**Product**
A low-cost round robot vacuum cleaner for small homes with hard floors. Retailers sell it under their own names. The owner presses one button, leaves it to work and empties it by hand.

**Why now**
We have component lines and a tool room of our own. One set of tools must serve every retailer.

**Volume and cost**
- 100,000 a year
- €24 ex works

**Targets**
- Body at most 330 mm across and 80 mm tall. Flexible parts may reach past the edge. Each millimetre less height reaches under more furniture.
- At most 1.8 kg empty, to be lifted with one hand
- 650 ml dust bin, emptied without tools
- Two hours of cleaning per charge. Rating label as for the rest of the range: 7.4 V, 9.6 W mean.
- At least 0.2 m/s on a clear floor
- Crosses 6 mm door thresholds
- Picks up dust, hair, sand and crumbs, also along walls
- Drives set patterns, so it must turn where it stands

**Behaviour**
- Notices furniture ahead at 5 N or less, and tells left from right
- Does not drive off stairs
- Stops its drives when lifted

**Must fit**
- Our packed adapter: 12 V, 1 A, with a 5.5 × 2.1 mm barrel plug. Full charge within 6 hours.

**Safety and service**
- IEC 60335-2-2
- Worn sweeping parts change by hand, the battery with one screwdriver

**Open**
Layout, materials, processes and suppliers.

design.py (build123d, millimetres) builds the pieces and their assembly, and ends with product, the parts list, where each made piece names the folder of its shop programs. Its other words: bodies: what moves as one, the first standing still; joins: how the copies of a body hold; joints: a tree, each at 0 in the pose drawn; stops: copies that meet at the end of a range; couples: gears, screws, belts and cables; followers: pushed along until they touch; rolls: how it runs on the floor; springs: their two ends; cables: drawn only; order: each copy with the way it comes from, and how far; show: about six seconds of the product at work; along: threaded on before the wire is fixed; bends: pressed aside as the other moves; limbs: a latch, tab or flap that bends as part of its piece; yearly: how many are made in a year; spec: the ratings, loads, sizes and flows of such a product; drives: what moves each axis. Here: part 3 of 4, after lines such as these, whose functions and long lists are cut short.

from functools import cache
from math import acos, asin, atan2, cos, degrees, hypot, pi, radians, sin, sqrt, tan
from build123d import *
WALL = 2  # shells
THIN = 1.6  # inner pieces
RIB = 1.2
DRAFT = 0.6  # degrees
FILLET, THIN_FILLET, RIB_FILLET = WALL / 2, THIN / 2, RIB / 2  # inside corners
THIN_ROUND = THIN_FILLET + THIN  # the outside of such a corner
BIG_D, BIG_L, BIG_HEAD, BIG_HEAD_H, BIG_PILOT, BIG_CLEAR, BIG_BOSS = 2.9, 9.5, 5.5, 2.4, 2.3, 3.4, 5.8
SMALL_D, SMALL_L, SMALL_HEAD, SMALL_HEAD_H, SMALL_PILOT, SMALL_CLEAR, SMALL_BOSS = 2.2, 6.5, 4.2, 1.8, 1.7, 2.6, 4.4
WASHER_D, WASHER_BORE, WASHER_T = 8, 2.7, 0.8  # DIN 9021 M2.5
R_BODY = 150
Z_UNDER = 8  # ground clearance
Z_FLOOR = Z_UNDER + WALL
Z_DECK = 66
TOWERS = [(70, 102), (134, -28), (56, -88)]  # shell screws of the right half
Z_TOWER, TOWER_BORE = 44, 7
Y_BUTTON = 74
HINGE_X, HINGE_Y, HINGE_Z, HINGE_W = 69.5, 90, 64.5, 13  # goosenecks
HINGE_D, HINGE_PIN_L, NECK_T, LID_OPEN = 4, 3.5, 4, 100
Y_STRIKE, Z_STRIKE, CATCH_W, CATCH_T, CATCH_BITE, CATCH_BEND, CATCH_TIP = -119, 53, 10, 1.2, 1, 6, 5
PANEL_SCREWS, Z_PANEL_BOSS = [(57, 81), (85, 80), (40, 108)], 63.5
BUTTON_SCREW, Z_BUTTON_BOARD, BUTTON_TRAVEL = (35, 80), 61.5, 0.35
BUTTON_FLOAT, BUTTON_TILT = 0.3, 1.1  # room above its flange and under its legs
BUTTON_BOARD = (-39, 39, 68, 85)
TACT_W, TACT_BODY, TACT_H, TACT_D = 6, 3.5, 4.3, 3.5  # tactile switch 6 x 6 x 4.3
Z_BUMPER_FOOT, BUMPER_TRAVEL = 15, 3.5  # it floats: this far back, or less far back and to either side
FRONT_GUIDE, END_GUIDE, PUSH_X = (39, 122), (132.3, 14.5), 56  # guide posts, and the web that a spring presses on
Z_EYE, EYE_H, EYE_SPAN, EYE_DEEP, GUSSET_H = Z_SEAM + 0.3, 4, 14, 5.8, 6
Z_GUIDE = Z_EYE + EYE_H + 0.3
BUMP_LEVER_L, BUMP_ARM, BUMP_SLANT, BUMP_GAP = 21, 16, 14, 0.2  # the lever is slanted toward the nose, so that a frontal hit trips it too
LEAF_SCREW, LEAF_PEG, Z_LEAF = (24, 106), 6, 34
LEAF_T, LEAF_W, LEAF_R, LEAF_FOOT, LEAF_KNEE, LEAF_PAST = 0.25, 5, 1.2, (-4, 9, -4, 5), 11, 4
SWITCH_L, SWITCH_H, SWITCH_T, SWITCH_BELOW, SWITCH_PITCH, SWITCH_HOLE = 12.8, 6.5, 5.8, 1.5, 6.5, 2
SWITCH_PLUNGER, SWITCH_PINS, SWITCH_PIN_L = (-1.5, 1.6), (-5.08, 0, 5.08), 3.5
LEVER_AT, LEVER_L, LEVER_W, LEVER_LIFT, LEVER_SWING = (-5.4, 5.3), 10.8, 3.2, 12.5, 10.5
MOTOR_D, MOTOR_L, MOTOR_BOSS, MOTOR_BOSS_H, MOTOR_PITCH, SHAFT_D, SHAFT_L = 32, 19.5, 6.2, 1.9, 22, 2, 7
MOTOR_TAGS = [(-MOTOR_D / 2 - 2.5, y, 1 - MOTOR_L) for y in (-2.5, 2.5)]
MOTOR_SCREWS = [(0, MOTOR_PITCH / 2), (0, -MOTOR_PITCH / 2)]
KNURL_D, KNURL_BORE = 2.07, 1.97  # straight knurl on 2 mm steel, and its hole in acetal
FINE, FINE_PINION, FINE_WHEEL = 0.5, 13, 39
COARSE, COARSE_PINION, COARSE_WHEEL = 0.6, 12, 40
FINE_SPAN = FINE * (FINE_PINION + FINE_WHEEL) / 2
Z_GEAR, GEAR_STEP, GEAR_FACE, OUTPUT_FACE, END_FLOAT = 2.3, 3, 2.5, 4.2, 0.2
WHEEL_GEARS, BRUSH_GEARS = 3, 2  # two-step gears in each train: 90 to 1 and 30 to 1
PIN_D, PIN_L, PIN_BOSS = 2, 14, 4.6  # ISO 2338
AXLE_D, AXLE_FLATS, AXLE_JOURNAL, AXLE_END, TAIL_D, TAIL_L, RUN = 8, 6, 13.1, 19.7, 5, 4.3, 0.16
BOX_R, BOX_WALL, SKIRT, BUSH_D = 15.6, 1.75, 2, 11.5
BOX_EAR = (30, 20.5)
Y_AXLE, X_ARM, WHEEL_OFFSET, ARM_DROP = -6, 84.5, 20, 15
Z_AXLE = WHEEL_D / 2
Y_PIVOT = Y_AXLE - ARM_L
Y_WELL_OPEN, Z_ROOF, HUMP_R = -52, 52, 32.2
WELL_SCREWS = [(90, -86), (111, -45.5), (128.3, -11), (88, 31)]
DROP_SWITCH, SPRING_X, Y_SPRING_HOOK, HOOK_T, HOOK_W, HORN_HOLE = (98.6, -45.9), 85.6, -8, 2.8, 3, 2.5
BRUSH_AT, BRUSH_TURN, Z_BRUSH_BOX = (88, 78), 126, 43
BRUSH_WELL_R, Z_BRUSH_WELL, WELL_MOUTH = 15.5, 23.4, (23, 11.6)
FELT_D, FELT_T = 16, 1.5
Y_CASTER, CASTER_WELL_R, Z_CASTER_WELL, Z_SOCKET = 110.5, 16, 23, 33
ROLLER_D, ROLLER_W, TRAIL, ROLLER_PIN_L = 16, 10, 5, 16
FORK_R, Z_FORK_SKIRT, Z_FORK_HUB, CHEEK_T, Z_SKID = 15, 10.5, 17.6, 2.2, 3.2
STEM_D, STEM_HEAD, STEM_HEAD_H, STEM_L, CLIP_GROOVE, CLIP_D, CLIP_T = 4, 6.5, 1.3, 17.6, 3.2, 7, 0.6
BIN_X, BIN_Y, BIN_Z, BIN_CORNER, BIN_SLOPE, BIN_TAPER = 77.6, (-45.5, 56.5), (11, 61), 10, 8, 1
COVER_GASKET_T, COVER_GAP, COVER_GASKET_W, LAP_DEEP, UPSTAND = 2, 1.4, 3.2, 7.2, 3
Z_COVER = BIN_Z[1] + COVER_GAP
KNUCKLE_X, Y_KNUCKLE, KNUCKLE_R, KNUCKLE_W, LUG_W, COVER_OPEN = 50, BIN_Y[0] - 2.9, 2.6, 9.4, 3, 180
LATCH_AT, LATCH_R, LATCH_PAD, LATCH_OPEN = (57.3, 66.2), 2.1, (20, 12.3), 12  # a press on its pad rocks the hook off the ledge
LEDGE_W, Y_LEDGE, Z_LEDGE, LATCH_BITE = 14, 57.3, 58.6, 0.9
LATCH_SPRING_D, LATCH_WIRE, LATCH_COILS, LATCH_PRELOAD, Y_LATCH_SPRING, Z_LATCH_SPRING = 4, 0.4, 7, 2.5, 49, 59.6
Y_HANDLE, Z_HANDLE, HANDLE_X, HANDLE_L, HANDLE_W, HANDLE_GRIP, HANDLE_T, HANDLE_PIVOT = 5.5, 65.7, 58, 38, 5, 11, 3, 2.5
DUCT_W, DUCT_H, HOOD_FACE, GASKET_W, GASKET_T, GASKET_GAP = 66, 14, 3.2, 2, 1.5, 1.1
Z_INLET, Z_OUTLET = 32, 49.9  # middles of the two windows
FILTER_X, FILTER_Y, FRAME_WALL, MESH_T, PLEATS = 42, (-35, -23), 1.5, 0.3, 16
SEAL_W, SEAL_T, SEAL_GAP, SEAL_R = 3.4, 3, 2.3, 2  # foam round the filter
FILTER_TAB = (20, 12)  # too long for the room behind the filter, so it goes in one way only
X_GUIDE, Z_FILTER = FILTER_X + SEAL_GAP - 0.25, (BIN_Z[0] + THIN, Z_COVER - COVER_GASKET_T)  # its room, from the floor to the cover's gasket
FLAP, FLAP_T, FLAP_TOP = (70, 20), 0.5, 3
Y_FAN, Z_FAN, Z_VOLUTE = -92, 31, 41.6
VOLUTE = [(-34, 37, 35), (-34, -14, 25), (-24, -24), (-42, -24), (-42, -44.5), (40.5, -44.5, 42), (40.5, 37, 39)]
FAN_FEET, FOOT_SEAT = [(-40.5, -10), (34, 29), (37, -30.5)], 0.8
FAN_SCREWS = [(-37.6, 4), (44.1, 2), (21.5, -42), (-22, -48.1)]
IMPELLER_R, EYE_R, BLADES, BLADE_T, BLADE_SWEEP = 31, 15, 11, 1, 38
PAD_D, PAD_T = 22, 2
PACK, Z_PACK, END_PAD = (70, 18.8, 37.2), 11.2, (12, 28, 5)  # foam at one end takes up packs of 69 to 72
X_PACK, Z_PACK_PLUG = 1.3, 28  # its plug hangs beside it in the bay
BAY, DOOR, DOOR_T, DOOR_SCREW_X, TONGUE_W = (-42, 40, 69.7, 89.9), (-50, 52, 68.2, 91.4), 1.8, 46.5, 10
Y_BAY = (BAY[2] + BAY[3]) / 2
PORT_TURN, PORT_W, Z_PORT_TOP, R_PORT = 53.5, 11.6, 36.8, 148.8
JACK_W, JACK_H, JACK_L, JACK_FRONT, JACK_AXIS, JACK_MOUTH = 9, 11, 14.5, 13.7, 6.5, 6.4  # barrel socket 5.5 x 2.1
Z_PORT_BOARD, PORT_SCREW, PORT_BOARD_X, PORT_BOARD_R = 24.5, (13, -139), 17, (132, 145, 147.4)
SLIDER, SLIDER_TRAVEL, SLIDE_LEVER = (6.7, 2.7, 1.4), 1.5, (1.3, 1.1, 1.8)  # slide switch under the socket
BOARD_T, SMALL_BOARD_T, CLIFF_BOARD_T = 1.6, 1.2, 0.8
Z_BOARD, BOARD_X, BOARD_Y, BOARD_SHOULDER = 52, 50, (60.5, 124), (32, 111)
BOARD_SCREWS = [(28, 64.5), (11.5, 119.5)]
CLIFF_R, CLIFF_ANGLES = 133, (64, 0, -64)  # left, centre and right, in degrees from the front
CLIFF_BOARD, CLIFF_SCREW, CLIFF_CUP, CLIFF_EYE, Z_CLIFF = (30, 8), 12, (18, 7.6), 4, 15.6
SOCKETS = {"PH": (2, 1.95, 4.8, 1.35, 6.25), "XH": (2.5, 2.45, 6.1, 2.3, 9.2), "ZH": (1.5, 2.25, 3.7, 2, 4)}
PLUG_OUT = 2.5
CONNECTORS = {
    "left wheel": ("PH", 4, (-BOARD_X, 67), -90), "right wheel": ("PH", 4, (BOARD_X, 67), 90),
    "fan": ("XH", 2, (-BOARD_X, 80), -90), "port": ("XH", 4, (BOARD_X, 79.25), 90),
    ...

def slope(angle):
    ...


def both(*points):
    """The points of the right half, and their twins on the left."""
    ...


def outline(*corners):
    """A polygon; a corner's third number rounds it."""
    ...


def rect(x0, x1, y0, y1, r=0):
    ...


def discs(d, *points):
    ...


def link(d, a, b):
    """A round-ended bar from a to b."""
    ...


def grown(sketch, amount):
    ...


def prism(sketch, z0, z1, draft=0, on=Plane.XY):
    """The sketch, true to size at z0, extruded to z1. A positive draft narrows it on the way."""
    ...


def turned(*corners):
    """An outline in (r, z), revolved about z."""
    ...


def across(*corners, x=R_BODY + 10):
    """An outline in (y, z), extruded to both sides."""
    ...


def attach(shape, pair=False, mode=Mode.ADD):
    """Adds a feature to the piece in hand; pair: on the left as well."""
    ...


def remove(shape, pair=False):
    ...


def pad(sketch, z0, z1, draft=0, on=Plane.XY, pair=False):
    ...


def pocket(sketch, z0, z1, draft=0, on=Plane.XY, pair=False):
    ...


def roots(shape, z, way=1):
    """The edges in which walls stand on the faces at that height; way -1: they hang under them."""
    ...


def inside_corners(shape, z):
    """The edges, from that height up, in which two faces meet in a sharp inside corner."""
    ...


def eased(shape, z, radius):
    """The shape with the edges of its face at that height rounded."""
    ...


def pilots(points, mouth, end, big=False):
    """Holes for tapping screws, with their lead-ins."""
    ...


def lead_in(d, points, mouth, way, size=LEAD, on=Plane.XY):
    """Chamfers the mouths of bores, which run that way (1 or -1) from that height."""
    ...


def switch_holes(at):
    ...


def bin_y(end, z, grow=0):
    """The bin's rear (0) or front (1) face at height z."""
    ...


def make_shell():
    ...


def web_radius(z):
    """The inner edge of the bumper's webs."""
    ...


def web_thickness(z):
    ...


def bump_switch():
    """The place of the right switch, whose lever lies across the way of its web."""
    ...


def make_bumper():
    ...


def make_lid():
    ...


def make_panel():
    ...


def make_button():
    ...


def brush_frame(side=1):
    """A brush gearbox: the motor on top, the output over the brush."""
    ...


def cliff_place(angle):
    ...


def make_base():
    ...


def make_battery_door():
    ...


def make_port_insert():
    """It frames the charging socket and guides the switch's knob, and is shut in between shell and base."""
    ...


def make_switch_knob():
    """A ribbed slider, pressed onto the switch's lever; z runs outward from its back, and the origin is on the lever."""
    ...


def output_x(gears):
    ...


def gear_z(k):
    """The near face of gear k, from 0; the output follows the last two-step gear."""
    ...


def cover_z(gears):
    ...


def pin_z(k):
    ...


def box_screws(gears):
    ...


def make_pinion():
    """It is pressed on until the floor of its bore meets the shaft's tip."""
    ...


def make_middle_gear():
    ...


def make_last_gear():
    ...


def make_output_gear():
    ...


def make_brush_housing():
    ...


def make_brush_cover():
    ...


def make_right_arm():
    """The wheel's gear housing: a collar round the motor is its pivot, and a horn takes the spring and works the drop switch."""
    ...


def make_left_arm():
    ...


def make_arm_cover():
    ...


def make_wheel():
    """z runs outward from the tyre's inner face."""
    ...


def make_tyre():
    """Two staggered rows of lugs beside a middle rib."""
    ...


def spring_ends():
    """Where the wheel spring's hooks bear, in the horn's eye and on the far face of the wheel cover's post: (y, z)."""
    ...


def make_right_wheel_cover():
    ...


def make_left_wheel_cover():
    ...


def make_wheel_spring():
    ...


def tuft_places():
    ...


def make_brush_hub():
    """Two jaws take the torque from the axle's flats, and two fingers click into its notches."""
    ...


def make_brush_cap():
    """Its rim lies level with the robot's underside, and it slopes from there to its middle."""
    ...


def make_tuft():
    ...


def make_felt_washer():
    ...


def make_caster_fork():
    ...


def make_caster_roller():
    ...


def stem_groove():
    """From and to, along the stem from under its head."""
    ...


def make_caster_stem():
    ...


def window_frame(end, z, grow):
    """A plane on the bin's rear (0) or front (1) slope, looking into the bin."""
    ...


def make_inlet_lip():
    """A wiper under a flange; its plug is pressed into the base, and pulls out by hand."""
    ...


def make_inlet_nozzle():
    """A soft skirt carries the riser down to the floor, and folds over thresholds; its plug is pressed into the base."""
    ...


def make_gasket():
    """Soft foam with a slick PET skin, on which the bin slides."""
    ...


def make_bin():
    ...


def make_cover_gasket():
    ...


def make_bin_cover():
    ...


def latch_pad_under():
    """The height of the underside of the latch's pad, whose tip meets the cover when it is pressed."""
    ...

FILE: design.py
def make_bin_latch():
    """A rocker: thumb pad behind the pin, a heel that rests on the cover's edge, and a ramped hook below."""
    (y, z), under, (wide, long), hook = LATCH_AT, latch_pad_under(), LATCH_PAD, Z_LEDGE - 0.05
    back, tip = Y_LEDGE + 0.2, Y_LEDGE - LATCH_BITE
    arm = outline((y - long + 2, under), (y - 1.5, under), (y - 0.5, z - 1), (BIN_Y[1], z - 2), (BIN_Y[1], Z_COVER + 0.2), (back, Z_COVER - 0.4), (back, hook), (tip, hook), (tip, hook - 0.4),
                  (back + 0.1, hook - 2.4), (back + THIN, hook - 2.4, 0.6), (back + THIN, z), (y, under + THIN), (y - long + 2, under + THIN))
    with BuildPart() as latch:
        pad([arm, discs(2 * LATCH_R, LATCH_AT)], 0, KNUCKLE_W / 2, DRAFT, on=Plane.YZ, pair=True)
        pad(rect(y - long, y - LATCH_R - 2, under, under + THIN), 0, wide / 2, DRAFT, on=Plane.YZ, pair=True)
        pad(discs(LATCH_SPRING_D - 2 * LATCH_WIRE - 0.5, (0, Y_LATCH_SPRING)), under + 0.3, under - 1.5, 5)
        pocket(discs(PIN_D + 0.1, LATCH_AT), -wide, wide, on=Plane.YZ)
    return latch.part


def make_latch_spring():
    with BuildPart() as spring:
        pad(discs(LATCH_SPRING_D) - discs(LATCH_SPRING_D - 2 * LATCH_WIRE), 0, latch_pad_under() - Z_LATCH_SPRING)
    return spring.part


def make_bin_handle():
    """The origin is on its pivots."""
    x, r = HANDLE_X, HANDLE_T / 2
    with BuildPart() as handle:
        bail = outline((-x, 0), (-x, -HANDLE_L, 12), (x, -HANDLE_L, 12), (x, 0), (x - HANDLE_W, 0), (x - HANDLE_W, HANDLE_GRIP - HANDLE_L, 9), (HANDLE_W - x, HANDLE_GRIP - HANDLE_L, 9), (HANDLE_W - x, 0))
        pad(bail, 0, r, 3)
        pad(bail, 0, -r, 3)
        pad(discs(HANDLE_T), x - HANDLE_W, x + 0.1, on=Plane.YZ, pair=True)
        pad(discs(HANDLE_PIVOT), x + 0.1, x + 2.7, on=Plane.YZ, pair=True)
        pad(discs(HANDLE_PIVOT), x + 2.7, x + 3.3, 35, on=Plane.YZ, pair=True)
    return handle.part


def filter_outline(grow=0, r=1):
    """Seen from the front, about its middle: it widens upward with the guides of the bin."""
    z = (Z_FILTER[1] - Z_FILTER[0]) / 2 - SEAL_GAP + grow
    x0, x1 = (FILTER_X + grow + side * z * slope(DRAFT) for side in (-1, 1))
    return outline((-x0, -z, r), (x0, -z, r), (x1, z, r), (-x1, z, r))


def make_filter_frame():
    """z runs downstream from the mesh's seat."""
    deep, z = FILTER_Y[1] - FILTER_Y[0] - RIB, filter_outline(-4).bounding_box().max.Y
    with BuildPart() as frame:
        pad(filter_outline(), deep, -RIB, DRAFT)
        pocket(filter_outline(-FRAME_WALL - 0.15, 0.5), 0, deep, -DRAFT)
        pocket([rect(x - 8.5, x + 8.5, -z, z - 2 * (abs(x) < FILTER_TAB[0]), 1.5) for x in (-28.5, -9.5, 9.5, 28.5)], -RIB, 0)
        pad(rect(-FILTER_TAB[0] / 2, FILTER_TAB[0] / 2, z - THIN - 0.1, z - 0.1), -RIB, -RIB - FILTER_TAB[1], DRAFT)
    return frame.part


def seal_outline(grow):
    """Its outer corners follow the fillets of the bin."""
    return filter_outline(grow - 0.07, SEAL_R if grow else 1)


def make_filter_seal():
    with BuildPart() as seal:
        pad(seal_outline(SEAL_W) - seal_outline(0), 0, SEAL_T)
    return seal.part


def mesh_outline():
    return filter_outline(-FRAME_WALL - 0.2, 0.5)


def make_mesh():
    with BuildPart() as mesh:
        pad(mesh_outline(), 0, MESH_T)
    return mesh.part


def make_hepa():
    """Pleated paper in a card rim."""
    deep, size = FILTER_Y[1] - FILTER_Y[0] - RIB - MESH_T, mesh_outline().bounding_box().max
    x = size.X - 0.5
    folds = [(-x + k * x / PLEATS, 0.3 + (deep - 2.1) * (k % 2)) for k in range(2 * PLEATS + 1)]
    with BuildPart() as hepa:
        pad(mesh_outline() - rect(1 - size.X, size.X - 1, 1 - size.Y, size.Y - 1), 0, deep)
        pad(outline(*folds, *[(u, v + 1.5) for u, v in reversed(folds)]), 0.5 - size.Y, size.Y - 0.5, on=Plane.XZ)
    return hepa.part


def flap_outline():
    return rect(-FLAP[0] / 2, FLAP[0] / 2, -FLAP[1], 0, 1)


def make_flap():
    """The origin is the middle of its top edge."""
    with BuildPart() as flap:
        pad(flap_outline(), 0, FLAP_T)
    return flap.part


def fan_lugs(d, points):
    return [link(d, (x, y), (x * 0.85, y * 0.85)) for x, y in points]


def volute_outside():
    return grown(outline(*VOLUTE), THIN) & rect(VOLUTE[3][0], R_BODY, -R_BODY, R_BODY)


def make_volute():
    """The motor hangs under its floor; the air leaves toward -x."""
    floor = Z_FAN + THIN
    with BuildPart() as volute:
        pad([volute_outside()] + fan_lugs(SMALL_BOSS, FAN_SCREWS), Z_VOLUTE, Z_FAN, -DRAFT)
        pad(fan_lugs(BIG_HEAD + 3.3, FAN_FEET), Z_FAN, floor + FOOT_SEAT)
        remove(eased(prism(outline(*[(x - 2 * (x == VOLUTE[3][0]), *rest) for x, *rest in VOLUTE]), Z_VOLUTE, floor, DRAFT), floor, THIN_FILLET))
        pilots(FAN_SCREWS, Z_VOLUTE, floor)
        pocket([discs(MOTOR_BOSS + 0.1), discs(2.8, *MOTOR_SCREWS), discs(BIG_CLEAR, *FAN_FEET)], Z_FAN, floor + FOOT_SEAT)
        lead_in(MOTOR_BOSS + 0.1, [(0, 0)], Z_FAN, 1)
        pocket(discs(BIG_BOSS + 0.3, *FAN_FEET), Z_FAN + FOOT_SEAT, Z_FAN, -15)  # they find the base's posts
    return volute.part


def make_impeller():
    """Backward-curved blades on a dished disc; it turns clockwise, seen from above. z = 0 is the motor's face; the bore's floor stops on the shaft's tip."""
    low, high, top, bore = THIN + 0.8, THIN + 2.8, Z_VOLUTE - Z_FAN - 0.7, KNURL_BORE / 2
    under = [(2.9, low), (3, high, RIB_FILLET), (EYE_R - 0.5, high), (EYE_R + 3, low), (IMPELLER_R, low)]
    with BuildSketch() as blade:
        with BuildLine() as camber:
            ThreePointArc((EYE_R, 0), Vector(23, 0).rotate(Axis.Z, BLADE_SWEEP * 0.58), Vector(IMPELLER_R - 1.3, 0).rotate(Axis.Z, BLADE_SWEEP))
        SlotArc(camber.edge(), BLADE_T)
    with BuildPart() as impeller:
        pad([Rot(0, 0, k * 360 / BLADES) * blade.sketch for k in range(BLADES)], top, low + 0.5, -DRAFT)
        remove(turned((0, 0), (0, high + 0.5), (EYE_R - 0.3, high + 0.5), (EYE_R + 3.2, low + 0.5), (EYE_R + 3.2, 0)))
        add(turned((bore, low), *under, (IMPELLER_R, low + RIB), (EYE_R + 3.4, low + RIB, WALL), (EYE_R - 0.1, high + RIB, WALL), (4.5, high + RIB), (2.2, SHAFT_L + RIB), (0, SHAFT_L + RIB), (0, SHAFT_L), (bore, SHAFT_L)))
        fillet(inside_corners(impeller.part, low + RIB).filter_by(lambda edge: hypot(*tuple(edge @ 0.5)[:2]) > EYE_R / 2), BLADE_T / 2)
        lead_in(KNURL_BORE, [(0, 0)], low, 1)
    return impeller.part


def hood_outline(grow=0):
    y = bin_y(0, Z_OUTLET, GASKET_GAP) - Y_FAN + 4
    x0, x1, y1 = DUCT_W / 2 + 0.7 + grow, EYE_R + 2 + grow, -EYE_R - 2.5 - grow
    return outline((-x0, y), (-x1, y1, EYE_R + grow), (x1, y1, EYE_R + grow), (x0, y))


def hood_room():
    """The passage from the bin's window to the fan's eye."""
    low, high, y = Z_OUTLET - DUCT_H / 2, Z_OUTLET + DUCT_H / 2, BIN_Y[0] - Y_FAN + 5
    room = (prism(hood_outline(), low - 1, high + 1) & across((y, low), (y, high), (-20, high - 0.7), (-20, low + 0.7))).solid()
    return room.fillet(THIN_FILLET, [edge for face in room.faces() if abs(face.normal_at().Z) > 0.5 for edge in face.edges() - room.edges().group_by(Axis.Y)[-1]])


def before_hood():
    """All that lies before the hood's sloping face."""
    z0, z1 = Z_FAN, Z_DECK
    return across((bin_y(0, z0, GASKET_GAP) - Y_FAN, z0), (bin_y(0, z1, GASKET_GAP) - Y_FAN, z1), (R_BODY, z1), (R_BODY, z0))


def make_volute_cover():
    x, low, high = DUCT_W / 2 + HOOD_FACE, Z_OUTLET - DUCT_H / 2 - HOOD_FACE, Z_OUTLET + DUCT_H / 2 + HOOD_FACE
    y = bin_y(0, high, GASKET_GAP) - Y_FAN - RIB
    with BuildPart() as cover:
        pad([volute_outside()] + fan_lugs(SMALL_HEAD + 1.4, FAN_SCREWS), Z_VOLUTE, Z_VOLUTE + THIN)
        roof = Z_OUTLET + DUCT_H / 2 + 1.4
        attach(eased(prism(hood_outline(THIN), roof, Z_VOLUTE, -DRAFT), roof, THIN_ROUND))
        fillet(roots(cover.part, Z_VOLUTE + THIN), THIN_FILLET)
        pad(rect(-x, x, y, y + 8), high, Z_VOLUTE, -DRAFT)
        pad(rect(-x, x, y + 2.2, y + 8), Z_VOLUTE, low)
        pad((grown(outline(*VOLUTE), -0.2) - grown(outline(*VOLUTE), -1.3)) & rect(VOLUTE[2][0] + 4, R_BODY, -R_BODY, R_BODY), Z_VOLUTE, Z_VOLUTE - 1)
        remove([before_hood(), hood_room()])
        guard = [discs(7)] + [Rot(0, 0, k * 60) * rect(-EYE_R - 1, EYE_R + 1, -0.8, 0.8) for k in range(3)]
        pocket(discs(2 * EYE_R) - guard, Z_VOLUTE, Z_VOLUTE + 3)
        pocket(discs(SMALL_CLEAR, *FAN_SCREWS), Z_VOLUTE, Z_VOLUTE + THIN)
    return cover.part


def make_motor_pad():
    with BuildPart() as cushion:
        pad(discs(PAD_D), 0, PAD_T)
    return cushion.part


def battery_pad_outline():
    return rect(-PACK[0] / 2 + 4, PACK[0] / 2 - 4, -6, 6, 1)


def make_battery_pad():
    with BuildPart() as cushion:
        pad(battery_pad_outline(), 0, PAD_T)
    return cushion.part


def end_pad_outline():
    return rect(-END_PAD[1] / 2, END_PAD[1] / 2, -END_PAD[0] / 2, END_PAD[0] / 2, 2)


def make_end_pad():
    with BuildPart() as cushion:
        pad(end_pad_outline(), 0, END_PAD[2])
    return cushion.part


# ---------------------------------------------------------------- bumper springs

def leaf_shape():
    """About the spring's screw: the strip's front face in y, the angle of its knee, and its length beyond the knee."""
    z = Z_LEAF + LEAF_R + LEAF_T + 0.5
    x = PUSH_X + web_thickness(z) / 2
    y_face = LEAF_FOOT[3] + LEAF_R + LEAF_T
    dx, dy = x - LEAF_SCREW[0] - LEAF_KNEE - 1, sqrt(web_radius(z) ** 2 - x * x) - LEAF_SCREW[1] - y_face
    return y_face, degrees(atan2(dy, dx)), hypot(dx, dy) + LEAF_PAST


def make_right_leaf_spring():
    (x0, x1, y0, _), (y_face, angle, length) = LEAF_FOOT, leaf_shape()
    z, knee, way = LEAF_R + LEAF_T + 0.5, Vector(LEAF_KNEE + 1, y_face), Vector(1, 0).rotate(Axis.Z, angle)
    back = Vector(0, -LEAF_T).rotate(Axis.Z, angle)
    heel = knee + Vector(LEAF_T * slope(angle / 2), -LEAF_T)
    tip = knee + way * length
    with BuildPart() as leaf:
        pad(outline((y0, 0), (y_face, 0, LEAF_R + LEAF_T), (y_face, z), (y_face - LEAF_T, z), (y_face - LEAF_T, LEAF_T, LEAF_R), (y0, LEAF_T)), x0, x1, on=Plane.YZ)
        strip = outline((x0, y_face), (knee.X, knee.Y, 2 * LEAF_R), (tip.X, tip.Y), (tip.X + back.X, tip.Y + back.Y), (heel.X, heel.Y, 2 * LEAF_R + LEAF_T), (x0, y_face - LEAF_T))
        pad(strip, z, z + LEAF_W)
        pocket([discs(SMALL_CLEAR), discs(2, (LEAF_PEG, 0))], 0, LEAF_T)
    return leaf.part


def make_left_leaf_spring():
    with BuildPart() as leaf:
        add(make_right_leaf_spring().mirror(Plane.YZ))
    return leaf.part


# ---------------------------------------------------------------- boards and sensors

def main_board_outline():
    (y0, y1), (x, y) = BOARD_Y, BOARD_SHOULDER
    return outline((-BOARD_X, y0), (BOARD_X, y0), (BOARD_X, y), (x, y1), (-x, y1), (-BOARD_X, y))


def port_board_outline():
    back, edge, nose = PORT_BOARD_R
    x, tongue = PORT_BOARD_X, JACK_W / 2 - 0.1
    return outline((-x, -back), (-x, 2 - edge), (-tongue - 4, -edge), (-tongue, -edge), (-tongue, -nose), (tongue, -nose), (tongue, -edge), (tongue + 4, -edge), (x, 2 - edge), (x, -back))


def cliff_board_outline():
    return rect(-CLIFF_BOARD[0] / 2, CLIFF_BOARD[0] / 2, -CLIFF_BOARD[1] / 2, CLIFF_BOARD[1] / 2)


def bare_board(edge, thickness, hole, screws):
    with BuildPart() as board:
        pad(edge, 0, thickness)
        pocket(discs(hole, *screws), 0, thickness)
    return board.part


def make_main_board():
    return bare_board(main_board_outline(), BOARD_T, BIG_CLEAR, both(*BOARD_SCREWS))


def make_button_board():
    return bare_board(rect(*BUTTON_BOARD), BOARD_T, SMALL_CLEAR, both(BUTTON_SCREW))


def make_port_board():
    return bare_board(port_board_outline(), SMALL_BOARD_T, SMALL_CLEAR, both(PORT_SCREW))


def make_cliff_board():
    return bare_board(cliff_board_outline(), CLIFF_BOARD_T, SMALL_CLEAR, both((CLIFF_SCREW, 0)))


def make_cliff_window():
    """Two cups for the infrared pair, dyed to shut out daylight; a black rib of the base stands between them."""
    x, y = CLIFF_CUP[0] / 2, CLIFF_CUP[1] / 2
    with BuildPart() as window:
        pad(rect(-CLIFF_BOARD[0] / 2, CLIFF_BOARD[0] / 2, -y - 0.2, y + 0.2, 1.5), Z_CLIFF, Z_CLIFF - RIB)
        pad(rect(0.7, x, -y, y, 1.5), Z_CLIFF - RIB, Z_UNDER + 0.2, 1.5, pair=True)
        pocket(rect(1.8, x - 1.1, 1.1 - y, y - 1.1, 0.5), Z_CLIFF, Z_UNDER + 1.3, 1, pair=True)
        pocket(discs(SMALL_CLEAR, *both((CLIFF_SCREW, 0))), Z_CLIFF, Z_CLIFF - RIB)
    return window.part


# ---------------------------------------------------------------- bought parts

def make_screw(d, length, head, high, point=0.8):
    """A pan-head screw with a cross recess."""
    with BuildPart() as screw:
        add(turned((0, -length), (d / 2 - point * d / 2, -length), (d / 2, point * d - length), (d / 2, 0), (head / 2, 0), (head / 2, high, high * 0.5), (0, high)))
        pocket(rect(-d / 2, d / 2, -d / 10, d / 10) + rect(-d / 10, d / 10, -d / 2, d / 2), high, high * 0.5)
    return screw.part


def make_washer():
    with BuildPart() as washer:
        pad(discs(WASHER_D) - discs(WASHER_BORE), 0, WASHER_T)
    return washer.part


def make_pin(length):
    with BuildPart() as pin:
        pad(discs(PIN_D), 0, length)
        chamfer(pin.edges().filter_by(GeomType.CIRCLE), 0.2)
    return pin.part


def knurl():
    return [Rot(0, 0, k * 30) * rect(0.9, KNURL_D / 2, -0.1, 0.1) for k in range(12)]


def make_roller_pin():
    with BuildPart() as pin:
        add(make_pin(ROLLER_PIN_L))
        pad(knurl(), ROLLER_PIN_L - CHEEK_T - 0.3, ROLLER_PIN_L - 0.3)
    return pin.part


def make_e_clip():
    with BuildPart() as clip:
        pad(discs(CLIP_D) - discs(CLIP_GROOVE) - rect(0, CLIP_D, -1.4, 1.4), 0, CLIP_T)
    return clip.part


def make_motor():
    """The face is z = 0; the terminals leave the end cap toward -x."""
    r = MOTOR_D / 2
    with BuildPart() as motor:
        add(turned((0, -MOTOR_L), (r - 0.5, -MOTOR_L), (r - 0.5, 2 - MOTOR_L), (r, 2 - MOTOR_L), (r, 0, 0.9), (MOTOR_BOSS / 2, 0), (MOTOR_BOSS / 2, MOTOR_BOSS_H),
                   (SHAFT_D / 2 + 0.02, MOTOR_BOSS_H), (SHAFT_D / 2 + 0.02, 2 - MOTOR_L), (0, 2 - MOTOR_L)))
        for x, y, z in MOTOR_TAGS:
            pad(rect(x, 2 - r, y - 1, y + 1), z - 0.2, z + 0.2)
        pocket(discs(2.5, *MOTOR_SCREWS), 0, -3)
    return motor.part


def make_motor_shaft():
    with BuildPart() as shaft:
        pad(discs(SHAFT_D), 2.1 - MOTOR_L, SHAFT_L)
        chamfer(shaft.edges().group_by(Axis.Z)[-1], 0.2)
        pad(knurl(), MOTOR_BOSS_H + 0.6, SHAFT_L - 0.4)
    return shaft.part


def make_battery():
    """Two cells in a sleeve, the protection board at one end; it stands on z = 0."""
    length, thick, high = PACK
    with BuildPart() as pack:
        pad(rect(-thick / 2, thick / 2, 0, high, thick / 2 - 1), -length / 2, length / 2, on=Plane.YZ)
    return pack.part


def make_switch_case():
    top, middle, (x, d) = SWITCH_H - SWITCH_BELOW, SWITCH_T / 2, SWITCH_PLUNGER
    edge = lambda inset: rect(inset - SWITCH_L / 2, SWITCH_L / 2 - inset, inset - SWITCH_BELOW, top - inset)
    with BuildPart() as case:
        pad(edge(0), 0, SWITCH_T)
        chamfer(case.edges().filter_by(Axis.Z), 0.4)
        pocket(discs(SWITCH_HOLE, *switch_holes((0, 0))), 0, SWITCH_T)
        pocket(rect(x - (d + 0.9) / 2, x + (d + 0.9) / 2, top - 2.8, top), middle - (d + 0.1) / 2, middle + (d + 0.1) / 2)
        pocket(discs(1.3, LEVER_AT), middle - LEVER_W / 2 - 0.1, middle + LEVER_W / 2 + 0.1)
        pocket(edge(0) - edge(0.2), SWITCH_T - 1.2, SWITCH_T - 1.05)
    return case.part


def make_switch_lever(length):
    x, d = SWITCH_PLUNGER
    with BuildPart() as lever:
        pad(Pos(*LEVER_AT) * Rot(0, 0, LEVER_LIFT) * (discs(1.2) + rect(0, length, -0.15, 0.15)), (SWITCH_T - LEVER_W) / 2, (SWITCH_T + LEVER_W) / 2)
        pad(discs(d, (x, SWITCH_T / 2)), 1 + SWITCH_BELOW - SWITCH_H, 0.1 - LEVER_AT[1] - (x - LEVER_AT[0]) * slope(LEVER_LIFT), on=Plane.XZ)
    return lever.part


def make_switch_terminals():
    with BuildPart() as tabs:
        pad([rect(x - 0.25, x + 0.25, -SWITCH_BELOW - SWITCH_PIN_L, -SWITCH_BELOW) for x in SWITCH_PINS], SWITCH_T / 2 - 0.6, SWITCH_T / 2 + 0.6)
    return tabs.part


def make_tact_switch():
    with BuildPart() as body:
        pad(rect(-TACT_W / 2, TACT_W / 2, -TACT_W / 2, TACT_W / 2), 0, TACT_BODY)
        pad([rect(-4.5, 4.5, y - 0.35, y + 0.35) for y in (-2.25, 2.25)], 0, 0.3)
        pocket(discs(TACT_D + 0.2), TACT_BODY, TACT_BODY - 0.8 - BUTTON_TRAVEL)
    return body.part


def make_tact_plunger():
    with BuildPart() as plunger:
        pad(discs(TACT_D), TACT_BODY - 0.8, TACT_H)
    return plunger.part


def make_jack():
    """The origin is the centre pin's terminal on the board's top; the plug enters from -y."""
    with BuildPart() as jack:
        pad(rect(-JACK_W / 2, JACK_W / 2, 0, JACK_H), JACK_FRONT, JACK_FRONT - 3.5, on=Plane.XZ)
        pad(rect(-JACK_W / 2, JACK_W / 2, 0, JACK_AXIS) + discs(8.1, (0, JACK_AXIS)), JACK_FRONT - 3.5, JACK_FRONT - JACK_L, on=Plane.XZ)
        pocket(discs(JACK_MOUTH, (0, JACK_AXIS)), JACK_FRONT, JACK_FRONT - 9.5, on=Plane.XZ)
        pad(discs(2, (0, JACK_AXIS)), JACK_FRONT - 9.5, JACK_FRONT - 1, on=Plane.XZ)
    return jack.part

def make_slide_switch():
    """It hangs under z = 0, with its front on y = 0."""
    length, deep, high = SLIDER
    with BuildPart() as body:
        pad(rect(-length / 2, length / 2, 0, deep), 0, -high)
        pocket(rect(-(SLIDE_LEVER[0] + SLIDER_TRAVEL) / 2, (SLIDE_LEVER[0] + SLIDER_TRAVEL) / 2, 0, deep - 0.7), -0.2, 0.2 - high)
    return body.part


def make_slide_lever():
    (wide, high, long), (_, deep, thick) = SLIDE_LEVER, SLIDER
    x0, x1 = (SLIDER_TRAVEL - wide) / 2, (SLIDER_TRAVEL + wide) / 2
    with BuildPart() as lever:
        pad(rect(x0, x1, -long, deep - 0.75), -0.25, 0.25 - thick)
        pad(rect(x0, x1, -long, -0.1), (high - thick) / 2, (-high - thick) / 2)
    return lever.part


def plug_section(series, ways, grow=0):
    """The keyed outline of a plug."""
    pitch, margin, high, _, _ = SOCKETS[series]
    x = (ways - 1) * pitch / 2 + margin - 0.6 + grow
    return rect(-x, x, 0.6 - grow, high - 1.2 + grow) + rect(-0.8 - grow, 0.8 + grow, 1, high - 0.5 + grow)


def make_socket(series, ways):
    """Its mouth is on y = 0 and faces -y."""
    pitch, margin, high, behind, before = SOCKETS[series]
    x = (ways - 1) * pitch / 2 + margin
    with BuildPart() as socket:
        pad(rect(-x, x, 0, behind + before), 0, high)
        pocket(plug_section(series, ways), 0, 1.5 - before, on=Plane.XZ)
    return socket.part


def make_plug(series, ways):
    with BuildPart() as plug:
        pad(plug_section(series, ways, 0.015), 1.5 - SOCKETS[series][4], PLUG_OUT, on=Plane.XZ)
    return plug.part


# ---------------------------------------------------------------- places

SIDES = {"right": 1, "left": -1}
UP, DOWN, FLIP = [0, 0, 1], [0, 0, -1], Rot(180, 0, 0)
PORT, FAN, CASTER = Rot(0, 0, PORT_TURN), Pos(0, Y_FAN), Pos(0, Y_CASTER)
# Gearboxes: the frame of each, and its number of two-step gears
BOXES = {**{f"{name} wheel": (Plane((side * X_ARM, Y_PIVOT, Z_AXLE), (0, 1, 0), (side, 0, 0)).location, WHEEL_GEARS) for name, side in SIDES.items()},
         **{f"{name} brush": (brush_frame(side).location, BRUSH_GEARS) for name, side in SIDES.items()}}
WHEELS, BRUSHES = list(BOXES)[:2], list(BOXES)[2:]
MOTORS = {**{box: frame * Rot(0, 0, 180 if box in BRUSHES else 0) for box, (frame, _) in BOXES.items()}, "fan": FAN * Pos(0, 0, Z_FAN)}
HUBS = {f"{name} brush": Pos(side * BRUSH_AT[0], BRUSH_AT[1]) * Rot(0, 0, side * BRUSH_TURN) for name, side in SIDES.items()}
BUMPS = {"right bumper": Pos(0, 0, Z_EYE) * bump_switch(), "left bumper": Pos(0, 0, Z_EYE + SWITCH_T) * Rot(0, 180, 0) * bump_switch()}
DROPS = {"right drop": Pos(*DROP_SWITCH, Z_ROOF) * Rot(0, 0, 180), "left drop": Pos(-DROP_SWITCH[0], DROP_SWITCH[1], Z_ROOF + SWITCH_T) * FLIP}
SWITCHES = {**BUMPS, **DROPS}
PLUGS = {use: Pos(*at, Z_BOARD + BOARD_T) * Rot(0, 0, turn) for use, (_, _, at, turn) in CONNECTORS.items()}
CLIFFS = {f"{name} cliff": cliff_place(a) * Pos(0, 0, Z_CLIFF) * Rot(0, 0, 180 if a < 0 else 0) for name, a in zip(("left", "centre", "right"), CLIFF_ANGLES)}
FLAP_AT = window_frame(1, Z_INLET + DUCT_H / 2 + FLAP_TOP, -THIN).location
FILTER = Pos(0, FILTER_Y[1] - RIB, sum(Z_FILTER) / 2) * Rot(90, 0, 0)
PACK_PLUG = Plane((BAY[0] + 1, Y_BAY, Z_PACK_PLUG), (0, 1, 0), (1, 0, 0)).location
ROLLER = CASTER * Pos(0, -TRAIL, ROLLER_D / 2) * Rot(0, 90, 0)
TACT = Pos(0, Y_BUTTON, Z_BUTTON_BOARD)
SLIDE = PORT * Pos(0, -PORT_BOARD_R[2], Z_PORT_BOARD - SMALL_BOARD_T)
KNOB = SLIDE * Pos(SLIDER_TRAVEL / 2, -0.1, -SLIDER[2] / 2) * Rot(90, 0, 0)
# The pins of the bin's two hinges and of its latch, each with its knurl outward
BIN_PINS = [Pos(x - side * ROLLER_PIN_L / 2, y, z) * Rot(0, side * 90, 0) for side, x, y, z in ((1, KNUCKLE_X, Y_KNUCKLE, Z_COVER), (-1, -KNUCKLE_X, Y_KNUCKLE, Z_COVER), (1, 0, *LATCH_AT))]


def at_height(points, z, frame=Pos(), turn=Rot()):
    return [frame * Pos(x, y, z) * turn for x, y in points]


def gear_places(frame, ks, z=gear_z):
    return [frame * Pos((k + 1) * FINE_SPAN, 0, z(k)) for k in ks]


def axle(box, z):
    frame, gears = BOXES[box]
    return frame * Pos(output_x(gears), 0, z)


def plug_kind(use):
    return "{} {}-way".format(*CONNECTORS[use][:2])


# The places of the pieces that have many copies, by what each copy is for
PLACES = {
    "Pinion": {box: [frame * Pos(0, 0, Z_GEAR)] for box, (frame, _) in BOXES.items()},
    "Middle gear": {box: gear_places(frame, range(gears - 1)) for box, (frame, gears) in BOXES.items()},
    "Last gear": {box: gear_places(frame, [gears - 1]) for box, (frame, gears) in BOXES.items()},
    "Output gear": {box: [axle(box, gear_z(gears))] for box, (_, gears) in BOXES.items()},
    "Gear pin": {box: gear_places(frame, range(gears), pin_z) for box, (frame, gears) in BOXES.items()},
    "Tuft": {box: [hub * at for at in tuft_places()] for box, hub in HUBS.items()},
    "Motor screw": {use: at_height(MOTOR_SCREWS, THIN, frame) for use, frame in MOTORS.items()},
    "Big screw": {
        "shell": at_height(both(*TOWERS), Z_TOWER - WALL, turn=FLIP),
        "board": at_height(both(*BOARD_SCREWS), Z_BOARD + BOARD_T),
        "fan": at_height(FAN_FEET, Z_FAN + THIN + FOOT_SEAT, FAN),
        **{box: [axle(box, gear_z(WHEEL_GEARS) + AXLE_END + WALL)] for box in WHEELS},
        **{box: at_height([BOX_EAR, (BOX_EAR[0], -BOX_EAR[1])], cover_z(BRUSH_GEARS) - SKIRT, BOXES[box][0], FLIP) for box in BRUSHES}},
    "Small screw": {
        **{box: at_height(box_screws(gears), cover_z(gears) + THIN, frame) for box, (frame, gears) in BOXES.items()},
        "wells": at_height(both(*WELL_SCREWS), Z_AXLE + THIN),
        "volute": at_height(FAN_SCREWS, Z_VOLUTE + THIN, FAN),
        "leaves": at_height(both(LEAF_SCREW), Z_LEAF + LEAF_T),
        "bumper": at_height(both(FRONT_GUIDE, END_GUIDE), Z_GUIDE + WASHER_T),
        "cliffs": [at for a in CLIFF_ANGLES for at in at_height(both((CLIFF_SCREW, 0)), Z_CLIFF + CLIFF_BOARD_T, cliff_place(a))],
        "port": at_height(both(PORT_SCREW), Z_PORT_BOARD, PORT),
        "panel": at_height(both(*PANEL_SCREWS), Z_PANEL_BOSS - THIN, turn=FLIP),
        "button": at_height(both(BUTTON_SCREW), Z_BUTTON_BOARD - BOARD_T, turn=FLIP),
        "door": at_height([(DOOR_SCREW_X, Y_BAY)], Z_UNDER + DOOR_T + WALL - THIN, turn=FLIP)},
    **{f"{kind} {half}": {use: [at] for use, at in PLUGS.items() if plug_kind(use) == kind} for kind in map(plug_kind, PLUGS) for half in ("socket", "plug")},
}


def places(piece):
    return [at for some in PLACES[piece].values() for at in some]


def copies(piece, *uses):
    """The names of the copies that serve these uses."""
    served = [use for use, some in PLACES[piece].items() for _ in some]
    return [f"{piece}-{k}" for k, use in enumerate(served, 1) if use in uses]


def each(piece, count):
    return [f"{piece}-{k + 1}" for k in range(count)]


def point(frame, *local):
    return [round(v, 3) for v in (frame * Pos(*local)).position] if local else point(frame, 0, 0, 0)


def way(frame, *local):
    return [round(v, 4) for v in (frame * Pos(*local)).position - frame.position]


if __name__ == "__main__":
    pinion, middle_gear, last_gear, output_gear, gear_pin = make_pinion(), make_middle_gear(), make_last_gear(), make_output_gear(), make_pin(PIN_L)
    arm_cover, wheel, tyre, wheel_spring = make_arm_cover(), make_wheel(), make_tyre(), make_wheel_spring()
    brush_housing, brush_cover, brush_hub, brush_cap, tuft = make_brush_housing(), make_brush_cover(), make_brush_hub(), make_brush_cap(), make_tuft()
    felt_washer, gasket, cliff_board, cliff_window, washer = make_felt_washer(), make_gasket(), make_cliff_board(), make_cliff_window(), make_washer()
    motor, motor_shaft, switch_case, switch_terminals, knurled_pin = make_motor(), make_motor_shaft(), make_switch_case(), make_switch_terminals(), make_roller_pin()
    short_lever, long_lever = make_switch_lever(LEVER_L), make_switch_lever(BUMP_LEVER_L)
    big_screw, small_screw = make_screw(BIG_D, BIG_L, BIG_HEAD, BIG_HEAD_H), make_screw(SMALL_D, SMALL_L, SMALL_HEAD, SMALL_HEAD_H)
    motor_screw = make_screw(2.5, 4, 5, 2.1, 0.15)
    assembly = Compound(children=[
        Location() * make_base(),  # Base-1
        Location() * make_shell(),  # Shell-1
        Location() * make_bumper(),  # Bumper-1
        Location() * make_lid(),  # Lid-1
        Location() * make_panel(),  # Panel-1
        Location() * make_button(),  # Button-1
        PORT * make_port_insert(),  # Port insert-1
        Location() * make_battery_door(),  # Battery door-1
        Pos(X_PACK, Y_BAY, Z_UNDER + DOOR_T) * make_battery_pad(),  # Battery pad-1
        Pos(X_PACK, Y_BAY, Z_PACK) * make_battery(),  # Battery-1
        Pos(BAY[1], Y_BAY, Z_UNDER + DOOR_T) * Rot(0, -90 - DRAFT, 0) * Pos(PACK[2] / 2, 0, 0) * make_end_pad(),  # End pad-1
        PACK_PLUG * make_plug("XH", 3),  # Battery plug-1
        PACK_PLUG * make_socket("XH", 3),  # In-line socket-1
        BOXES["right wheel"][0] * make_right_arm(),  # Right arm-1
        BOXES["left wheel"][0] * make_left_arm(),  # Left arm-1
        *[BOXES[box][0] * arm_cover for box in WHEELS],  # Arm cover
        *[MOTORS[box] * motor for box in WHEELS],  # Wheel motor
        *[MOTORS[box] * motor_shaft for box in WHEELS],  # Wheel motor shaft
        *[axle(box, WHEEL_OFFSET) * wheel for box in WHEELS],  # Wheel
        *[axle(box, WHEEL_OFFSET) * tyre for box in WHEELS],  # Tyre
        Location() * make_right_wheel_cover(),  # Right wheel cover-1
        Location() * make_left_wheel_cover(),  # Left wheel cover-1
        *[Pos(side * SPRING_X, *spring_ends()[0]) * Rot(-90, 0, 0) * wheel_spring for side in SIDES.values()],  # Wheel spring
        *[BOXES[box][0] * brush_housing for box in BRUSHES],  # Brush housing
        *[BOXES[box][0] * brush_cover for box in BRUSHES],  # Brush cover
        *[MOTORS[box] * motor for box in BRUSHES],  # Brush motor
        *[MOTORS[box] * motor_shaft for box in BRUSHES],  # Brush motor shaft
        *[hub * brush_hub for hub in HUBS.values()],  # Brush hub
        *[hub * brush_cap for hub in HUBS.values()],  # Brush cap
        *[at * tuft for at in places("Tuft")],  # Tuft
        *[hub * Pos(0, 0, Z_BRUSH_WELL - FELT_T) * felt_washer for hub in HUBS.values()],  # Felt washer
        *[at * pinion for at in places("Pinion")],  # Pinion
        *[at * middle_gear for at in places("Middle gear")],  # Middle gear
        *[at * last_gear for at in places("Last gear")],  # Last gear
        *[at * output_gear for at in places("Output gear")],  # Output gear
        *[at * gear_pin for at in places("Gear pin")],  # Gear pin
        CASTER * make_caster_fork(),  # Caster fork-1
        CASTER * Pos(0, 0, Z_FORK_HUB) * make_caster_stem(),  # Caster stem-1
        CASTER * Pos(0, 0, Z_FORK_HUB + stem_groove()[0]) * make_e_clip(),  # E-clip-1
        ROLLER * make_caster_roller(),  # Caster roller-1
        ROLLER * Pos(0, 0, -ROLLER_PIN_L / 2) * knurled_pin,  # Roller pin-1
        Location() * make_inlet_lip(),  # Inlet lip-1
        Location() * make_inlet_nozzle(),  # Inlet nozzle-1
        *[window_frame(end, z, GASKET_GAP).location * gasket for end, z in ((1, Z_INLET), (0, Z_OUTLET))],  # Gasket
        Location() * make_bin(),  # Bin-1
        Location() * make_bin_cover(),  # Bin cover-1
        Pos(0, 0, Z_COVER - COVER_GASKET_T) * make_cover_gasket(),  # Cover gasket-1
        Location() * make_bin_latch(),  # Bin latch-1
        Pos(0, Y_LATCH_SPRING, Z_LATCH_SPRING) * make_latch_spring(),  # Latch spring-1
        *[at * knurled_pin for at in BIN_PINS],  # Hinge pin
        Pos(0, Y_HANDLE, Z_HANDLE) * Rot(0, 0, 180) * make_bin_handle(),  # Bin handle-1
        FLAP_AT * make_flap(),  # Flap-1
        FILTER * make_filter_frame(),  # Filter frame-1
        FILTER * Pos(0, 0, SEAL_T) * make_filter_seal(),  # Filter seal-1
        FILTER * make_mesh(),  # Mesh-1
        FILTER * Pos(0, 0, MESH_T) * make_hepa(),  # HEPA element-1
        FAN * make_volute(),  # Volute-1
        FAN * make_volute_cover(),  # Volute cover-1
        MOTORS["fan"] * motor,  # Fan motor-1
        MOTORS["fan"] * motor_shaft,  # Fan motor shaft-1
        MOTORS["fan"] * make_impeller(),  # Impeller-1
        FAN * Pos(0, 0, Z_FLOOR) * make_motor_pad(),  # Motor pad-1
        Pos(*LEAF_SCREW, Z_LEAF) * make_right_leaf_spring(),  # Right leaf spring-1
        Pos(-LEAF_SCREW[0], LEAF_SCREW[1], Z_LEAF) * make_left_leaf_spring(),  # Left leaf spring-1
        *[at * switch_case for at in BUMPS.values()],  # Bumper switch
        *[at * long_lever for at in BUMPS.values()],  # Bumper switch lever
        *[at * switch_terminals for at in BUMPS.values()],  # Bumper switch terminals
        *[at * switch_case for at in DROPS.values()],  # Microswitch
        *[at * short_lever for at in DROPS.values()],  # Microswitch lever
        *[at * switch_terminals for at in DROPS.values()],  # Microswitch terminals
        *[cliff_place(a) * cliff_window for a in CLIFF_ANGLES],  # Cliff window
        *[at * cliff_board for at in CLIFFS.values()],  # Cliff board
        Pos(0, 0, Z_BOARD) * make_main_board(),  # Main board-1
        *[at * make_socket("PH", 2) for at in places("PH 2-way socket")],  # PH 2-way socket
        *[at * make_socket("PH", 3) for at in places("PH 3-way socket")],  # PH 3-way socket
        *[at * make_socket("PH", 4) for at in places("PH 4-way socket")],  # PH 4-way socket
        *[at * make_socket("XH", 2) for at in places("XH 2-way socket")],  # XH 2-way socket
        *[at * make_socket("XH", 3) for at in places("XH 3-way socket")],  # XH 3-way socket
        *[at * make_socket("XH", 4) for at in places("XH 4-way socket")],  # XH 4-way socket
        *[at * make_socket("ZH", 2) for at in places("ZH 2-way socket")],  # ZH 2-way socket
        *[at * make_plug("PH", 2) for at in places("PH 2-way plug")],  # PH 2-way plug
        *[at * make_plug("PH", 3) for at in places("PH 3-way plug")],  # PH 3-way plug
        *[at * make_plug("PH", 4) for at in places("PH 4-way plug")],  # PH 4-way plug
        *[at * make_plug("XH", 2) for at in places("XH 2-way plug")],  # XH 2-way plug
        *[at * make_plug("XH", 3) for at in places("XH 3-way plug")],  # XH 3-way plug
        *[at * make_plug("XH", 4) for at in places("XH 4-way plug")],  # XH 4-way plug
        *[at * make_plug("ZH", 2) for at in places("ZH 2-way plug")],  # ZH 2-way plug
        Pos(0, 0, Z_BUTTON_BOARD - BOARD_T) * make_button_board(),  # Button board-1
        TACT * make_tact_switch(),  # Tactile switch-1
        TACT * make_tact_plunger(),  # Tactile switch plunger-1
        PORT * Pos(0, 0, Z_PORT_BOARD - SMALL_BOARD_T) * make_port_board(),  # Port board-1
        PORT * Pos(0, JACK_FRONT - R_PORT, Z_PORT_BOARD) * make_jack(),  # Charging socket-1
        SLIDE * make_slide_switch(),  # Slide switch-1
        SLIDE * make_slide_lever(),  # Slide switch lever-1
        KNOB * make_switch_knob(),  # Switch knob-1
        *[at * washer for at in at_height(both(FRONT_GUIDE, END_GUIDE), Z_GUIDE)],  # Washer
        *[at * big_screw for at in places("Big screw")],  # Big screw
        *[at * small_screw for at in places("Small screw")],  # Small screw
        *[at * motor_screw for at in places("Motor screw")],  # Motor screw
    ])


# ---------------------------------------------------------------- product

def made(material, finish, *names, **more):
    return {name: {"folder": name.lower().replace(" ", "_"), "material": material, "finish": finish, **more} for name in names}


def bought(name, what, finish, material, grams, **more):
    return {name: {"bought": what, "finish": finish, "material": material, "grams": grams, **more}}


def can_motor(name, rating):
    what = f"brushed DC motor 32 x 19.5, 7.4 V, {rating}, knurled shaft, suppressed by a varistor ring and capacitors"
    threads = [{"male": False, "d": 2.5, "pitch": 0.45, "from": [x, y, 0], "to": [x, y, -3]} for x, y in MOTOR_SCREWS]
    return {**bought(name, what, "zinc steel", "steel", 36.4, threads=threads), **bought(f"{name} shaft", what, "steel", "steel", 0.6)}


def hinge(name, on, at, axis, moves=None, **more):
    return {"name": name, "type": "hinge", "on": on, "moves": moves or name, "at": at, "axis": axis, **more}


def put(names, source=UP, travel=80, **more):
    return {"put": [names] if isinstance(names, str) else names, "from": source, "travel": travel, **more}


def group(name, first, *steps):
    return {"group": name, "steps": [{"put": [first]}, *steps]}


def box_parts(box):
    """Housing, cover, motor and motor shaft of a gearbox."""
    side, kind = box.split()
    k = list(SIDES).index(side) + 1
    shells = [f"{side.title()} arm-1", f"Arm cover-{k}"] if kind == "wheel" else [f"Brush housing-{k}", f"Brush cover-{k}"]
    return shells + [f"{kind.title()} motor-{k}", f"{kind.title()} motor shaft-{k}"]


def train(box):
    """From the motor to the output: each body, its gear and its place along the box."""
    gears = [name for piece in ("Pinion", "Middle gear", "Last gear", "Output gear") for name in copies(piece, box)]
    bodies = [f"{box} rotor"] + [f"{box} gear {k + 1}" for k in range(BOXES[box][1])] + [box]
    return list(zip(bodies, gears, [k * FINE_SPAN for k in range(len(gears) - 1)] + [output_x(BOXES[box][1])]))


def gearbox_steps(box):
    (housing, cover, *can), out, back = box_parts(box), way(BOXES[box][0], 0, 0, 1), way(BOXES[box][0], 0, 0, -1)
    steps = [put(can, back, 25), put(copies("Motor screw", box), out, 25), put(copies("Gear pin", box), out, 25)]
    steps += [put(gear, out, 30) for _, gear, _ in train(box)] + [put(cover, out, 30), put(copies("Small screw", box), out, 25)]
    if box in WHEELS:
        k = WHEELS.index(box) + 1
        steps += [group(f"{box} with tyre", f"Wheel-{k}", put(f"Tyre-{k}", back, 25)), put(f"@{box} with tyre", out, 25), put(copies("Big screw", box), out, 20)]
    return group(f"{box} gearbox", housing, *steps)


def switch_parts(use):
    """Case, lever and terminals of a microswitch."""
    side, kind = use.split()
    name, k = "Bumper switch" if kind == "bumper" else "Microswitch", list(SIDES).index(side) + 1
    return [f"{name}-{k}", f"{name} lever-{k}", f"{name} terminals-{k}"]


def socket_of(use, half="socket"):
    return copies(f"{plug_kind(use)} {half}", use)[0]


bodies, joints, couples, joins = {"frame": []}, [], [], []

# Wheel arms, wheels, brushes and their gear trains
for k, (name, side) in enumerate(SIDES.items(), 1):
    box, brush, (housing, cover, can, _) = f"{name} wheel", f"{name} brush", box_parts(f"{name} wheel")
    bodies[f"{name} arm"] = [housing, cover, can] + copies("Gear pin", box) + copies("Motor screw", box) + copies("Small screw", box)
    bodies[box] = [f"Wheel-{k}", f"Tyre-{k}"] + copies("Big screw", box)
    bodies[brush] = [f"Brush hub-{k}", f"Brush cap-{k}"] + copies("Tuft", brush)
    joints.append(hinge(f"{name} arm", "frame", point(BOXES[box][0]), [-1, 0, 0], range=[0, ARM_DROP], lifted=True))
    joins += [[f"Tyre-{k}", f"Wheel-{k}", "press"], [f"Wheel-{k}", copies("Output gear", box)[0], "press"], [f"Brush hub-{k}", copies("Output gear", brush)[0], "snap"],
              [f"Brush cap-{k}", f"Brush hub-{k}", "weld"],
              [f"Felt washer-{k}", "Base-1", "glue"], [f"Bumper switch-{k}", "Base-1", "press"], [f"Microswitch-{k}", f"{name.title()} wheel cover-1", "press"],
              *[[tuft_name, f"Brush hub-{k}", "glue"] for tuft_name in copies("Tuft", brush)]]
for box, (frame, _) in BOXES.items():
    side, kind = box.split()
    stages, (housing, _, _, shaft) = train(box), box_parts(box)
    bodies[f"{box} rotor"] = [shaft]
    for body, gear, x in stages:
        bodies[body] = [gear] + bodies.get(body, [])
        joints.append(hinge(body, f"{side} arm" if kind == "wheel" else "frame", point(frame, x, 0, 0), [-1, 0, 0] if kind == "wheel" else [0, 0, SIDES[side]]))
    for (body, gear, _), (next_body, next_gear, _) in zip(stages, stages[1:]):
        ratio = COARSE_WHEEL / COARSE_PINION if next_body == box else FINE_WHEEL / FINE_PINION
        couples.append({"follows": body, "drive": next_body, "ratio": -ratio, "between": [gear, next_gear]})
    joins += [[stages[0][1], shaft, "press"]] + [[pin_name, housing, "press"] for pin_name in copies("Gear pin", box)]

# Everything else that moves
bodies.update({
    "fan": ["Impeller-1", "Fan motor shaft-1"], "caster": ["Caster fork-1", "Caster stem-1", "E-clip-1", "Roller pin-1"], "roller": ["Caster roller-1"],
    "bumper": ["Bumper-1"], "lid": ["Lid-1"], "button": ["Button-1", "Tactile switch plunger-1"], "main switch": ["Slide switch lever-1", "Switch knob-1"],
    "bin": ["Bin-1", "Flap-1", "Filter frame-1", "Filter seal-1", "Mesh-1", "HEPA element-1", "Hinge pin-1", "Hinge pin-2"],
    "cover": ["Bin cover-1", "Cover gasket-1", "Hinge pin-3", "Latch spring-1"], "latch": ["Bin latch-1"], "handle": ["Bin handle-1"],
    **{f"{use} switch": [switch_parts(use)[1]] for use in SWITCHES}})
joints += [
    hinge("fan", "frame", point(MOTORS["fan"]), DOWN),
    hinge("caster", "frame", point(CASTER, 0, 0, Z_CASTER_WELL), UP),
    hinge("roller", "caster", point(ROLLER), [-1, 0, 0]),
    {"name": "bumper", "type": "slide", "on": "frame", "moves": "bumper", "at": [0, FRONT_GUIDE[1], Z_EYE], "axis": [0, -1, 0], "range": [0, BUMPER_TRAVEL]},
    hinge("lid", "frame", [0, HINGE_Y, HINGE_Z], [-1, 0, 0], range=[0, LID_OPEN], after={"catch": CATCH_BEND}, holds_by="hand"),
    {"name": "bin", "type": "slide", "on": "frame", "moves": "bin", "at": [0, Y_HANDLE, BIN_Z[0]], "axis": UP, "range": [0, 70], "comes_out": True, "after": {"lid": LID_OPEN}, "holds_by": "hand"},
    hinge("cover", "bin", [0, Y_KNUCKLE, Z_COVER], [1, 0, 0], range=[0, COVER_OPEN], after={"lid": LID_OPEN, "bin": 70, "latch": LATCH_OPEN}, holds_by=["Bin latch-1", "Bin-1"]),
    hinge("latch", "cover", [0, *LATCH_AT], [1, 0, 0], range=[0, LATCH_OPEN], after={"lid": LID_OPEN, "bin": 70}),
    hinge("handle", "cover", [0, Y_HANDLE, Z_HANDLE], [1, 0, 0], range=[0, 180], after={"lid": LID_OPEN}),
    {"name": "button", "type": "slide", "on": "frame", "moves": "button", "at": point(TACT), "axis": DOWN, "range": [-BUTTON_FLOAT, BUTTON_TRAVEL]},  # above 0 the button leaves the plunger behind
    {"name": "main switch", "type": "slide", "on": "frame", "moves": "main switch", "at": point(SLIDE), "axis": way(SLIDE, -1, 0, 0), "range": [0, SLIDER_TRAVEL]},
    *[hinge(f"{use} switch", "frame", point(at, *LEVER_AT, SWITCH_T / 2), way(at, 0, 0, -1), range=[0, LEVER_SWING]) for use, at in SWITCHES.items()]]
joins += [
    ["Impeller-1", "Fan motor shaft-1", "press"], ["Caster stem-1", "Caster fork-1", "press"], ["Roller pin-1", "Caster fork-1", "press"], ["E-clip-1", "Caster stem-1", "snap"],
    ["Gasket-1", "Base-1", "glue"], ["Gasket-2", "Volute cover-1", "glue"], ["Motor pad-1", "Base-1", "glue"], ["Battery pad-1", "Battery door-1", "glue"], ["End pad-1", "Base-1", "glue"],
    ["Hinge pin-1", "Bin-1", "press"], ["Hinge pin-2", "Bin-1", "press"], ["Hinge pin-3", "Bin cover-1", "press"], ["Cover gasket-1", "Bin cover-1", "glue"],
    ["Inlet nozzle-1", "Base-1", "press"], ["Inlet lip-1", "Base-1", "press"], ["Switch knob-1", "Slide switch lever-1", "press"],
    ["Bin handle-1", "Bin cover-1", "snap"], ["Flap-1", "Bin-1", "glue"], ["Mesh-1", "Filter frame-1", "glue"], ["HEPA element-1", "Filter frame-1", "glue"],
    ["Filter seal-1", "Filter frame-1", "glue"],
    ["Tactile switch-1", "Button board-1", "solder"], ["Charging socket-1", "Port board-1", "solder"], ["Slide switch-1", "Port board-1", "solder"],
    *[[socket_of(use), "Main board-1", "solder"] for use in PLUGS],
    ["Battery plug-1", "In-line socket-1", "press"], *[[socket_of(use, "plug"), socket_of(use), "press"] for use in PLUGS]]  # plugs hold by their contacts and a detent

order = [
    {"put": ["Base-1"]},
    put(each("Cliff window", 3)), put(each("Cliff board", 3)), put(copies("Small screw", "cliffs")),
    group("caster", "Caster fork-1", put("Caster stem-1", DOWN, 35), put("Caster roller-1", DOWN, 25), put("Roller pin-1", [1, 0, 0], 30)),
    put("@caster", DOWN, 40), put("E-clip-1", [-1, 0, 0], 6, path=[[-6, 0, 0], [0, 0, 40]]),
    *[step for box in BOXES for step in (gearbox_steps(box), put(f"@{box} gearbox"))],
    put(["Right wheel cover-1", "Left wheel cover-1"]), put(copies("Small screw", "wells")), put(each("Wheel spring", 2)), put(copies("Big screw", *BRUSHES)),
    put("Motor pad-1"),
    group("fan", "Volute-1", put(["Fan motor-1", "Fan motor shaft-1"], DOWN, 20), put(copies("Motor screw", "fan"), UP, 20), put("Impeller-1", UP, 20),
          put("Volute cover-1", UP, 20), put(copies("Small screw", "volute"), UP, 30), put("Gasket-2", [0, 1, 0], 10)),
    put("@fan"), put(copies("Big screw", "fan")), put("Gasket-1", path=[[0, -10, 0], [0, 0, 60]]),
    *[put(switch_parts(use)) for use in SWITCHES],
    put(["Right leaf spring-1", "Left leaf spring-1"]), put(copies("Small screw", "leaves")),
    put("Bumper-1", path=[[0, 0, 5], [0, 4, 0], [0, 0, 70]]), put(each("Washer", 4)), put(copies("Small screw", "bumper")),
    group("port", "Port board-1", put("Charging socket-1", UP, 15), put(["Slide switch-1", "Slide switch lever-1"], DOWN, 10), put("Port insert-1", way(PORT, 0, -1, 0), 10),
          put("Switch knob-1", way(PORT, 0, -1, 0), 10)),
    put("@port"), put(copies("Small screw", "port")),
    group("main board", "Main board-1", put([socket_of(use) for use in PLUGS], UP, 15)), put("@main board"), put(copies("Big screw", "board")),
    put("End pad-1", path=[[-3, 0, 0], [0, 0, -50]]),
    group("pack's plug", "In-line socket-1", put("Battery plug-1", DOWN, 15)), put("@pack's plug", DOWN, 40),
    put("Battery-1", DOWN, 50),
    group("door", "Battery door-1", put("Battery pad-1", UP, 10)),
